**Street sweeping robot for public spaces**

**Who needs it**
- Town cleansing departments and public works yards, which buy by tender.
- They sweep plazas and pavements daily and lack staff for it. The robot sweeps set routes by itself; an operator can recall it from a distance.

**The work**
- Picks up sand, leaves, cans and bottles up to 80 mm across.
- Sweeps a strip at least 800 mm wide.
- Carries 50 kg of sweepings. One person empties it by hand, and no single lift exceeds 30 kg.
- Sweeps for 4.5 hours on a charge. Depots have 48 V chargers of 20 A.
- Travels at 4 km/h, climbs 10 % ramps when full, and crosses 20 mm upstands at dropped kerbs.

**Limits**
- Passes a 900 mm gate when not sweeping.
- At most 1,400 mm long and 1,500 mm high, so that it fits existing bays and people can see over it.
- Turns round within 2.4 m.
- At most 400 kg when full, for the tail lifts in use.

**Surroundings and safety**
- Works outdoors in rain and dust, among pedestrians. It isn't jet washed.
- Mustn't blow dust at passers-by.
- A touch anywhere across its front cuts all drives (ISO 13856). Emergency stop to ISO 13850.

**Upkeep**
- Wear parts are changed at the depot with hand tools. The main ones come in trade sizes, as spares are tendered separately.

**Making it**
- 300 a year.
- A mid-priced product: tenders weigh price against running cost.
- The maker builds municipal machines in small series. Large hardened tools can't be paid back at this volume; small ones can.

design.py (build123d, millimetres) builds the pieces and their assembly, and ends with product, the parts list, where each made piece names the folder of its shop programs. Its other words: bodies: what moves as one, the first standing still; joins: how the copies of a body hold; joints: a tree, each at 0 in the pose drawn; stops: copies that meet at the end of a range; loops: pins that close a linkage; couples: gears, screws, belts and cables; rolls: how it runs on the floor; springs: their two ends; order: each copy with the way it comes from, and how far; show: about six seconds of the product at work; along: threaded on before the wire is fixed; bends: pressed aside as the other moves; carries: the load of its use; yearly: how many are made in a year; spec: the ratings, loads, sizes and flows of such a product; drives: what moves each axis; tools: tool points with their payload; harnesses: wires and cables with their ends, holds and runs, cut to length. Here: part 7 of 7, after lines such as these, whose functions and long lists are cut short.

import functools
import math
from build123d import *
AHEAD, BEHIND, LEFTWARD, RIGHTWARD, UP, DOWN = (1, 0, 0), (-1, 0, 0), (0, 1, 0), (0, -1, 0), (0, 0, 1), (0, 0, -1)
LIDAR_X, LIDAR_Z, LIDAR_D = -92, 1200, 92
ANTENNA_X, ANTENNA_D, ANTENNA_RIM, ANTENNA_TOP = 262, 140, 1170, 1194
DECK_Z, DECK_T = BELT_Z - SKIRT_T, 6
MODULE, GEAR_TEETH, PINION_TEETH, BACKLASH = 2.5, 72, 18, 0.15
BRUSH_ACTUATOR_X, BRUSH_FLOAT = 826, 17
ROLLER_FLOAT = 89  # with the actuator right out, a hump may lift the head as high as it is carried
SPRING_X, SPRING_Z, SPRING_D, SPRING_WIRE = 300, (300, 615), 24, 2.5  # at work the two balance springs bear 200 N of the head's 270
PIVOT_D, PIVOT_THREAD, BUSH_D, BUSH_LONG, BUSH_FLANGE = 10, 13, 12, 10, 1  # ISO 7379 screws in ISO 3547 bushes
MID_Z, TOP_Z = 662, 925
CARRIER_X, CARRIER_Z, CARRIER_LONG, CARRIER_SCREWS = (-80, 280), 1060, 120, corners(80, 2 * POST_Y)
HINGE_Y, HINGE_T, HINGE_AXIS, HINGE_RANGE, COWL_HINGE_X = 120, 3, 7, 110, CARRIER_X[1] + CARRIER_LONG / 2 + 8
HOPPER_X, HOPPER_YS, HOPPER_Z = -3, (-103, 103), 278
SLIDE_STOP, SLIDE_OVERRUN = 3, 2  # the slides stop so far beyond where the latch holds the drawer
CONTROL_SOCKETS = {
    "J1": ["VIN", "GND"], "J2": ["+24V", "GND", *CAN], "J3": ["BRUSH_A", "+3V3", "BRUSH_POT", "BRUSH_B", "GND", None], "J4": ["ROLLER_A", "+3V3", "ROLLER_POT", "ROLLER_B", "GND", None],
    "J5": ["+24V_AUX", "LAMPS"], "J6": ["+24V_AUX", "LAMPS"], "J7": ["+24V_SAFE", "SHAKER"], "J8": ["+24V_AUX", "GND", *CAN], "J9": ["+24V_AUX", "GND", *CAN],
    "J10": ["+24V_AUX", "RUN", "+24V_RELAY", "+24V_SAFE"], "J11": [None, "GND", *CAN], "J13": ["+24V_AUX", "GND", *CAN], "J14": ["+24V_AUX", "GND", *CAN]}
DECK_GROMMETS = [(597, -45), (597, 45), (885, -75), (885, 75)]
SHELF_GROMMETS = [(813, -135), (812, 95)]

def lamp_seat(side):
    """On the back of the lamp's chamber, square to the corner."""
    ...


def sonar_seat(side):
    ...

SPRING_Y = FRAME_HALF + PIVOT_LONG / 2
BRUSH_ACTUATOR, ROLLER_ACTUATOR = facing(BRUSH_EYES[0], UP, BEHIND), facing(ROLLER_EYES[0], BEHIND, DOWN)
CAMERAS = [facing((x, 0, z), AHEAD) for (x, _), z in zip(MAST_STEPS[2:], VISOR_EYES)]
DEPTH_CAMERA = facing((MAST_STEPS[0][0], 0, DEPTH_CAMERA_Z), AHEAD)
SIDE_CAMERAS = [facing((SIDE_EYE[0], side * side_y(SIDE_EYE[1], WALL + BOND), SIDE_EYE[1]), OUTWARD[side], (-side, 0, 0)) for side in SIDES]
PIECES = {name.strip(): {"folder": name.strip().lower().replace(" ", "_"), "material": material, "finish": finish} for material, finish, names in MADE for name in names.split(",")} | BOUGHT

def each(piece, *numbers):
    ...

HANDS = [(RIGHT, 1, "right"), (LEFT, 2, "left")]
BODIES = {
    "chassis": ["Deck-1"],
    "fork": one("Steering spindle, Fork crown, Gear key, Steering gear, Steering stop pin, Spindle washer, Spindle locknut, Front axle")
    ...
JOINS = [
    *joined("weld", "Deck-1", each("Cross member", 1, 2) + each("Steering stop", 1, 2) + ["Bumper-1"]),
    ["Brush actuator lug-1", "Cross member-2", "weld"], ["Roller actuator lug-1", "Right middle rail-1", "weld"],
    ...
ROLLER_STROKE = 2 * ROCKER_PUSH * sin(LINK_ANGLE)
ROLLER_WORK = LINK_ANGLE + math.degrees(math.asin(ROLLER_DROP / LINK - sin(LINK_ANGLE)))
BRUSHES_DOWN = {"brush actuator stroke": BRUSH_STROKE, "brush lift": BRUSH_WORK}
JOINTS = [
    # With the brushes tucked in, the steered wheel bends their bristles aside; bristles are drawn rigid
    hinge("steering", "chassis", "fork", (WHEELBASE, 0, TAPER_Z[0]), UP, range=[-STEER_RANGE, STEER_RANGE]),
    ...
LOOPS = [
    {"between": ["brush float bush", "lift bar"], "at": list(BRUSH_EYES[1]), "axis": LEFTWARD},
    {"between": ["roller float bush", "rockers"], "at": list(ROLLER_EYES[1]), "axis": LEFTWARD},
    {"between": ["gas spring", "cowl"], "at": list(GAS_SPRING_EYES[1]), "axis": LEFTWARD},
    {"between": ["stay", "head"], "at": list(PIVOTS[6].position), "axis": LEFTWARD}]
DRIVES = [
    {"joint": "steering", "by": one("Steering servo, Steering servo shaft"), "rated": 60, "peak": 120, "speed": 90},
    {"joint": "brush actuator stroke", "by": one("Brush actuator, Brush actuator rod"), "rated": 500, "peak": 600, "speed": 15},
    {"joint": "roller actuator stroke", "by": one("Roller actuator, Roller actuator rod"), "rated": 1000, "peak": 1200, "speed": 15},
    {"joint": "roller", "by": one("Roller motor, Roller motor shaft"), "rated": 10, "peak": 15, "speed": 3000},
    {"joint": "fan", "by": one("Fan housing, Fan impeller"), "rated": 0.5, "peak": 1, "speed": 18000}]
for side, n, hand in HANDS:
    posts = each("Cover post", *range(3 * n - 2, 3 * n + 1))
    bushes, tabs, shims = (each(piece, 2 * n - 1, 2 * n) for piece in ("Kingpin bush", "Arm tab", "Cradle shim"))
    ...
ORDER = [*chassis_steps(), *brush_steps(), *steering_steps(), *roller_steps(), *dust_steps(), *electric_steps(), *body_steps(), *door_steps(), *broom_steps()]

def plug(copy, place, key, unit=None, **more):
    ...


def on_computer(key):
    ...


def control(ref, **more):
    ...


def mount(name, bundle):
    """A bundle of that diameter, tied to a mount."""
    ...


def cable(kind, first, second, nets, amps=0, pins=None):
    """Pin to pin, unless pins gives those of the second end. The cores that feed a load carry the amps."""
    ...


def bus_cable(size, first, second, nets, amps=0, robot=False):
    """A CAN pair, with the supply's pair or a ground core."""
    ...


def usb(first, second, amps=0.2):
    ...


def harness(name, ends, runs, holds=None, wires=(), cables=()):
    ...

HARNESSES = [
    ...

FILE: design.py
    harness("Front",
            {**{ref: control(ref) for ref in ("J3", "J5", "J6", "J8", "J9")}, "actuator": plug("Brush actuator-1", BRUSH_ACTUATOR, "supply", "Actuator"),
             **{f"{hand} lamp": plug(f"Lamp-{n}", lamp_seat(side).location, "supply") for side, n, hand in HANDS},
             **{f"{hand} sonar": plug(f"Ultrasonic sensor-{n}", sonar_seat(side).location, "supply") for side, n, hand in HANDS}},
            [*([ref, [790, y, 992], "y"] for ref, y in (("J3", 95), ("J5", 75), ("J6", 115), ("J8", 85), ("J9", 105))),
             {"via": ["y", [*SHELF_GROMMETS[1], TOP_Z], "high", "low"], "cover": "spiral"},
             *(["high", [815, side * 170, 680], f"{hand} lamp"] for side, _, hand in HANDS),
             *(["low", [*DECK_GROMMETS[n + 1], DECK_Z], [868, side * 100, 380], f"{hand} tie", f"{hand} sonar"] for side, n, hand in HANDS),
             ["low", [*DECK_GROMMETS[2], DECK_Z], [865, -50, 372], [815, -22, 365], "actuator"]],
            {"y": {"at": [*SHELF_GROMMETS[1], 955], "along": DOWN}, "high": mount("mast high", 16), "low": mount("mast low", 13),
             **{f"{hand} tie": mount(f"{hand} sonar", 5) for _, _, hand in HANDS}},
            cables=[cable("5x0.5 cable", "J3", "actuator", CONTROL_SOCKETS["J3"], 0.9),
                    *(cable("2x0.5 cable", f"J{4 + n}", f"{hand} lamp", CONTROL_SOCKETS[f"J{4 + n}"], 0.13) for _, n, hand in HANDS),
                    *(bus_cable(0.25, f"J{7 + n}", f"{hand} sonar", CONTROL_SOCKETS[f"J{7 + n}"], 0.05) for _, n, hand in HANDS)]),
    harness("Computer", {"J2": control("J2"), "computer": on_computer("supply")}, [["J2", "computer"]], cables=[bus_cable(0.75, "J2", "computer", CONTROL_SOCKETS["J2"], 2.7)]),
    harness("Upper camera", {"port": on_computer("upper"), "camera": plug("Front camera-2", CAMERAS[1], "data")}, [["port", "camera"]], cables=[usb("port", "camera")]),
    harness("Lower cameras",
            {"port 1": on_computer("lower"), "port 2": on_computer("depth"), "lower": plug("Front camera-1", CAMERAS[0], "data"), "depth": plug("Depth camera-1", DEPTH_CAMERA, "data")},
            [["port 1", "y1"], ["port 2", "y1"], ["y1", "y2"], ["y2", "lower"], ["y2", "mast", [885, -95, 600], "depth"]],
            {"y1": {"at": [*SHELF_GROMMETS[0], 940], "along": DOWN}, "y2": {"at": [*SHELF_GROMMETS[0], 900], "along": DOWN}, "mast": mount("mast data", 4)},
            cables=[usb("port 1", "lower"), usb("port 2", "depth", 0.8)]),
    *(harness(f"{hand.title()} camera", {"port": on_computer(hand), "camera": plug(f"Side camera-{n}", SIDE_CAMERAS[n - 1], "data", exit=AHEAD)},
              [["port", "rail", [400, side * 235, 990], "camera"]], {"rail": mount(f"{hand} camera", 4)}, cables=[usb("port", "camera")])
      for side, n, hand in HANDS),
    harness("Roof",
            {"port": on_computer("lidar"), "lidar": plug("Lidar base-1", Pos(LIDAR_X, 0, LIDAR_Z), "data"),
             **{end: on_computer(key) | {"keyed": "labelled"} for end, key in (("receiver", "antenna"), ("modem", "radio"))},
             **{end: plug("Satellite antenna-1", Pos(ANTENNA_X, 0, ANTENNA_RIM), key, keyed="labelled") for end, key in (("antenna", "data"), ("aerial", "radio"))}},
            [["port", "front"], ["receiver", "front"], ["modem", "front"], *(["front", [275, y - 20, 1030], [ANTENNA_X, y, CARRIER_Z], end] for end, y in (("antenna", 5), ("aerial", -5))),
             ["front", "rear", [-75, -25, 1025], [LIDAR_X, 0, CARRIER_Z], "lidar"]],
            {"front": mount("hinge carrier", 8), "rear": mount("lidar carrier", 6)},
            cables=[{"kind": "Cat6", "d": 5.5, "from": "port", "to": "lidar", "amps": 0.25},
                    *({"kind": "coax", "d": 2.8, "from": first, "to": second, "amps": 0.02} for first, second in (("receiver", "antenna"), ("modem", "aerial")))])]


def sweeping(seconds, **moves):
    return {"right brush": 600 * seconds, "left brush": 600 * seconds, "roller": 3000 * seconds, "fan": 18000 * seconds, **moves}

product = {
    "name": "Autonomous street sweeping robot",
    "yearly": 300,
    "pieces": PIECES,
    "bodies": BODIES,
    "joins": JOINS,
    "joints": JOINTS,
    "loops": LOOPS,
    "couples": [
        {"follows": "steering pinion", "drive": "steering", "ratio": -GEAR_TEETH / PINION_TEETH, "between": ["Steering pinion-1", "Steering gear-1"]},
        {"follows": "roller motor", "drive": "roller", "between": ["Motor pulley-1", "Roller pulley-1"], "belt": "Toothed belt-1"}],
    "stops": [
        {"joint": "cowl", "at": 0, "between": ["Catch magnet-1", "Camera mast-1"]},
        {"joint": "door", "at": 0, "between": ["Catch magnet-2", "Service panel-1"]},
        {"joint": "door", "at": HINGE_RANGE, "between": ["Hinge moving leaf-3", "Hinge fixed leaf-3"]},
        {"joint": "hopper", "at": -SLIDE_OVERRUN, "between": ["Slide runner-1", "Slide rail-1"]},
        *({"joint": f"{name} float", "at": end, "between": [f"Float bush-{n}", f"{name.title()} float link-1"]}
          for n, name, travel in ((1, "brush", BRUSH_FLOAT), (2, "roller", ROLLER_FLOAT)) for end in (0, travel))],
    "springs": [{"copy": f"Balance spring-{n}", "from": ["chassis", [SPRING_X, side * SPRING_Y, SPRING_Z[1] + PIVOT_D / 2]], "to": ["head", [SPRING_X, side * SPRING_Y, SPRING_Z[0] - PIVOT_D / 2]]}
                for side, n, _ in HANDS],
    "bends": [["Neck seal-1", "Head front-1"], ["Chute back seal-1", "Head back-1"], ["Right chute seal-1", "Head side-1"], ["Left chute seal-1", "Head side-2"]],
    "drives": DRIVES,
    "rolls": {"along": AHEAD, "wheels": [["right wheel", "Rear tyre-1"], ["left wheel", "Rear tyre-2"], ["front wheel", "Front tyre-1"]]},
    "tools": [{"on": "Hopper drawer-1", "at": [HOPPER_X, 0, HOPPER_Z], "payload_kg": 50}],
    "carries": [{"on": each("Hopper", 1, 2), "newtons": 490}],
    "order": ORDER,
    "harnesses": HARNESSES,
    "show": [
        {"move": {"cowl lock": 90, "door lock": 90}, "seconds": 0.3},
        {"light": True, "seconds": 0.4},
        {"move": {**BRUSHES_DOWN, "right brush yield": 0, "left brush yield": 0, "roller actuator stroke": ROLLER_STROKE, "roller lift": ROLLER_WORK}, "seconds": 2.5},
        {"move": sweeping(2, roll=1400), "seconds": 2, "steady": True},
        {"move": sweeping(2.8, steering=45), "seconds": 0.8, "steady": True},
        {"move": sweeping(4, steering=-45), "seconds": 1.2, "steady": True}],
    # The watts are the mean draw while it sweeps; all drives at their rating take about 2,100
    "spec": {"grams": 305000, "size": [1200, 800, 1310], "volts": 48, "watts": 950, "run_hours": 4.5, "use": "vehicle, outdoor"},
}
